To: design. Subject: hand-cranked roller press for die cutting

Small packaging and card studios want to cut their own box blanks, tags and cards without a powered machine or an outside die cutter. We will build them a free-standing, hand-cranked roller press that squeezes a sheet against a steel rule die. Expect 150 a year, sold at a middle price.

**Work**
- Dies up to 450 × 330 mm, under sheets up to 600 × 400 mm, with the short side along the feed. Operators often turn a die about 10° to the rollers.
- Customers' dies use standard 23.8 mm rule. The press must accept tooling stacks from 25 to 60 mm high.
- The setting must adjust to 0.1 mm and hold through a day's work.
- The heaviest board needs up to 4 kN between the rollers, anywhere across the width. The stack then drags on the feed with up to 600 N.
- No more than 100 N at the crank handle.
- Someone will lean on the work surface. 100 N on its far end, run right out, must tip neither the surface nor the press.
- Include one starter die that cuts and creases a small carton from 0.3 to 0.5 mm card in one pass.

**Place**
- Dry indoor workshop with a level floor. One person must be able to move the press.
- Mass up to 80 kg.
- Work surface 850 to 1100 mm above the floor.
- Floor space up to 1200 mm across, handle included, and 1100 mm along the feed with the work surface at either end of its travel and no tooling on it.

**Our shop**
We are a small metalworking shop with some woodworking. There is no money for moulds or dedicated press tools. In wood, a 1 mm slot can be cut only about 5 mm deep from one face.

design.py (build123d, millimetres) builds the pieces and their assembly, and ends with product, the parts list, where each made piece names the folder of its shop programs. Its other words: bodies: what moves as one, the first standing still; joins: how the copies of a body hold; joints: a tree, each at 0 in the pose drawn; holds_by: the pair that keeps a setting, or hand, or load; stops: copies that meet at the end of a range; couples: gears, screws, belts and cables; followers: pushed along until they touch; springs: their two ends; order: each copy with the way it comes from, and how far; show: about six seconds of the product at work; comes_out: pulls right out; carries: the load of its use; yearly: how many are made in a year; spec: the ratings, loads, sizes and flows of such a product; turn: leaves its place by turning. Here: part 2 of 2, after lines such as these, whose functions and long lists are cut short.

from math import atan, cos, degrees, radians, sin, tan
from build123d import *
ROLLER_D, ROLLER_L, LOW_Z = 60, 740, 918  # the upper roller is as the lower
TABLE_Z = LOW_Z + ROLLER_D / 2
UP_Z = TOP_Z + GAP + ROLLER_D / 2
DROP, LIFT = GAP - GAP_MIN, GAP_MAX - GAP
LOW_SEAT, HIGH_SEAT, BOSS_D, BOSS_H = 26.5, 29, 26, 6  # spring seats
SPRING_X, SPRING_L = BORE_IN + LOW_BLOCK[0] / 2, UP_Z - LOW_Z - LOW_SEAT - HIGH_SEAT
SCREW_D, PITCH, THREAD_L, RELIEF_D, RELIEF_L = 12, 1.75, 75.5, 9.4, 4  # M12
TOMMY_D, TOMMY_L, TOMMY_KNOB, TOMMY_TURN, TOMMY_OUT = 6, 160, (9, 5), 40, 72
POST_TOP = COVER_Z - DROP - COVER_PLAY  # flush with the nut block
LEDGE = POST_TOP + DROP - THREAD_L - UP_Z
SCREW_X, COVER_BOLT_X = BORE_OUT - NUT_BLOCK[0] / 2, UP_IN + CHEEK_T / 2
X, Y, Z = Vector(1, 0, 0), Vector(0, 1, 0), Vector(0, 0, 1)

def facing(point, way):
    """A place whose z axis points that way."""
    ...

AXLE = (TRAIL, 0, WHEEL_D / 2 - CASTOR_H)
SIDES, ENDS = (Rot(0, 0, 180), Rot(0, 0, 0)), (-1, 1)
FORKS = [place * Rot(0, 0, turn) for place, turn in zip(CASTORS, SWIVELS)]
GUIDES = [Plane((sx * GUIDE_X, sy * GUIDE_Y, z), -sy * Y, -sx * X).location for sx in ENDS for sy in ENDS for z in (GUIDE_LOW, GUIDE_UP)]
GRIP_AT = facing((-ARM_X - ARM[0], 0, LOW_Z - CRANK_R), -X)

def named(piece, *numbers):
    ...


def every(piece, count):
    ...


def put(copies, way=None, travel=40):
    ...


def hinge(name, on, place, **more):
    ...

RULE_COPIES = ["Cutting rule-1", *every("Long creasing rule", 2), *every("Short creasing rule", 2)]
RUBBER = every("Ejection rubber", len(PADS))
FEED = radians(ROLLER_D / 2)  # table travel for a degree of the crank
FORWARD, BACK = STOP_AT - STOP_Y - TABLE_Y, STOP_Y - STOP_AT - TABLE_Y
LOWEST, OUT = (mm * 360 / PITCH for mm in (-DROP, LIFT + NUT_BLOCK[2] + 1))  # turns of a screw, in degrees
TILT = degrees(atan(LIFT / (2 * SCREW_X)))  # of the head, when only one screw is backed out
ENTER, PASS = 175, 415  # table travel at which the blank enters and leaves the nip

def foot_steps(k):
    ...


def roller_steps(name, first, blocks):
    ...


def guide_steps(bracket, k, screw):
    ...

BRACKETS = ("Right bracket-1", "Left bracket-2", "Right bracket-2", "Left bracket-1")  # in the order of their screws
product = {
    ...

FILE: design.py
    "joints": [
        hinge("crank", "frame", facing((0, 0, LOW_Z), -X), range=[FORWARD / FEED, BACK / FEED], holds_by="hand"),
        hinge("grip", "crank", GRIP_AT),
        {"name": "table", "type": "slide", "on": "frame", "moves": "table", "at": [0, 0, TABLE_Z], "axis": Y, "range": [FORWARD, BACK]},
        {"name": "head", "type": "turn-slide", "on": "frame", "moves": "head", "at": [SCREW_X, 0, UP_Z + LEDGE], "axis": Z, "about": Y,
         "range": {"slide": [-DROP, LIFT], "turn": [-TILT, TILT]}},
        hinge("upper roller", "head", facing((0, 0, UP_Z), X)),  # idle: the stack turns it
        *[{"name": name, "type": "screw", "on": "frame", "moves": name, "at": [s * SCREW_X, 0, POST_TOP], "axis": Z, "pitch": PITCH,
           "range": [LOWEST, OUT], "comes_out": True, "holds_by": [f"Drag screw-{n}", f"Adjusting screw-{n}"]}
          for name, s, n in (("left screw", -1, 1), ("right screw", 1, 2))],
        *[hinge(f"guide roller {n}", "frame", place) for n, place in enumerate(GUIDES, 1)],
        *[hinge(f"swivel {n}", "frame", place) for n, place in enumerate(FORKS, 1)],
        *[hinge(f"wheels {n}", f"swivel {n}", place * facing(AXLE, Y)) for n, place in enumerate(FORKS, 1)],
    ],

    "stops": [
        {"joint": "table", "at": FORWARD, "between": ["Stop nut-2", "Guide roller-3"]},
        {"joint": "table", "at": BACK, "between": ["Stop nut-1", "Guide roller-1"]},
        {"joint": "left screw", "at": LOWEST, "between": ["Adjusting screw-1", "Nut block-1"]},
        {"joint": "right screw", "at": LOWEST, "between": ["Adjusting screw-2", "Nut block-2"]},
        {"joint": "head.slide", "at": LIFT, "between": ["Upper block-2", "Nut block-2"]},
    ],
    "couples": [{"follows": "table", "drive": "crank", "between": ["Table-1", "Lower roller-1"], "friction": True},
                *[{"follows": f"guide roller {n}", "drive": "table", "between": [f"Guide roller-{n}", f"Edge strip-{(n + 3) // 4}"], "friction": True}
                  for n in (2, 4, 6, 8)]],
    "followers": [{"joint": "head.slide", "between": ["Upper block-2", "Adjusting screw-2"], "toward": 1},
                  {"joint": "head.turn", "between": ["Upper block-1", "Adjusting screw-1"], "toward": 1}],
    "springs": [{"copy": f"Lift spring-{n}", "from": ["frame", [s * SPRING_X, 0, LOW_Z + LOW_SEAT]], "to": ["head", [s * SPRING_X, 0, UP_Z - HIGH_SEAT]]}
                for n, s in enumerate(ENDS, 1)],
    "order": [
        put(["Cross member-1"]), put(["Crank upright-1"], -X), put(["Upright-1"], X),
        put(["Nip guard-1"], -Y), put(["Nip guard-2"], Y),
        foot_steps(1), foot_steps(2), put(["@foot 1"], -Z, 60), put(["@foot 2"], -Z, 60),
        *[put(named(piece, *copies), way) for piece in ("Foot washer", "Foot bolt") for copies, way in (((2, 3), -Y), ((1, 4), Y))],
        *[move for k, screw in enumerate((2, 1, 3, 4)) for move in guide_steps(BRACKETS[screw - 1], k, screw)],
        roller_steps("Lower", 1, ["Crank block-1", "Lower block-1"]), put(["@Lower roller"], Z, 230),
        *[{"put": named("Block screw", *copies), "path": [20 * way, -80 * Z]} for copies, way in (((1, 2), X), ((3, 4), -X))],
        put(named("Block dowel", 1, 2), X), put(named("Block dowel", 3, 4), -X),  # the screws are tightened after the dowels are in
        # The springs go in at their free length, and the upper blocks are pushed down on them for the nut blocks
        put(every("Lift spring", 2), Z, 150), roller_steps("Upper", 3, every("Upper block", 2)), put(["@Upper roller"], Z, 100),
        put(every("Nut block", 2), Z), put(named("Nut block bolt", 1, 2), -X), put(named("Nut block bolt", 3, 4), X),
        put(every("Adjusting screw", 2), Z, 90), put(["Drag screw-1"], -Y), put(["Drag screw-2"], Y),
        put(every("Cover dowel", 2), Z), put(["Cover-1"], Z, 130), put(every("Cover washer", 2), Z),
        *[{"group": f"cover bolt {n}", "steps": [put([f"Cover bolt-{n}"]), put([f"Cover nut-{n}"], -Z)]} for n in (1, 2)],
        put(["@cover bolt 1"], Z), put(["@cover bolt 2"], Z),
        put(["Tommy bar-1"], X.rotate(Axis.Z, TOMMY_TURN), 120),
        {"group": "table", "steps": [put(["Table-1"]), put(["Edge strip-1"], -X), put(["Edge strip-2"], X),
                                     put(named("Stop bolt", 1, 3), Z), put(named("Stop washer", 1, 3), -Z), put(named("Stop nut", 1, 3), -Z)]},
        put(["@table"], -Y, 300),
        put(named("Stop bolt", 2, 4), Z), put(named("Stop washer", 2, 4), -Z), put(named("Stop nut", 2, 4), -Z),
        {"group": "crank", "steps": [put(["Crank hub-1"]), put(["Crank arm-1"], -X), put(["Grip spindle-1", "Grip-1"], -X)]},
        put(["@crank"], -X), put(every("Crank screw", 2), -X, 65),
        {"group": "die", "steps": [put(["Die board-1"]), *[put([copy], Z) for copy in ["Die board-2", *RULE_COPIES]], put(every("Corner guard", 4), Z), put(RUBBER, Z)]},
        put(["Plate-2"], Y, 150), {"put": ["Plate-1"], "path": [4 * Z, -60 * Y]}, put(["@die"], Z),
    ],
    "show": [
        {"move": {"crank": ENTER / FEED, "grip": -ENTER / FEED}, "seconds": 1.2, "steady": True},
        {"move": {"crank": PASS / FEED, "grip": -PASS / FEED, "upper roller": (PASS - ENTER) / FEED}, "seconds": 1.8, "steady": True},
        {"move": {"left screw": 1440, "right screw": 1440}, "seconds": 1},
        {"move": {"crank": 0, "grip": 0}, "seconds": 2},
        {"move": {"left screw": 0, "right screw": 0}, "seconds": 1},
    ],
    "carries": [{"on": ["Table-1"], "newtons": 100}],
    "spec": {"grams": 73600, "work": [{"drive": "crank", "by": "arm", "out": "table", "travel": 380, "newtons": 600}],
             "loads": [{"joint": "head.slide", "newtons": 4000}, {"joint": "crank", "newton_metres": 28}]},
}
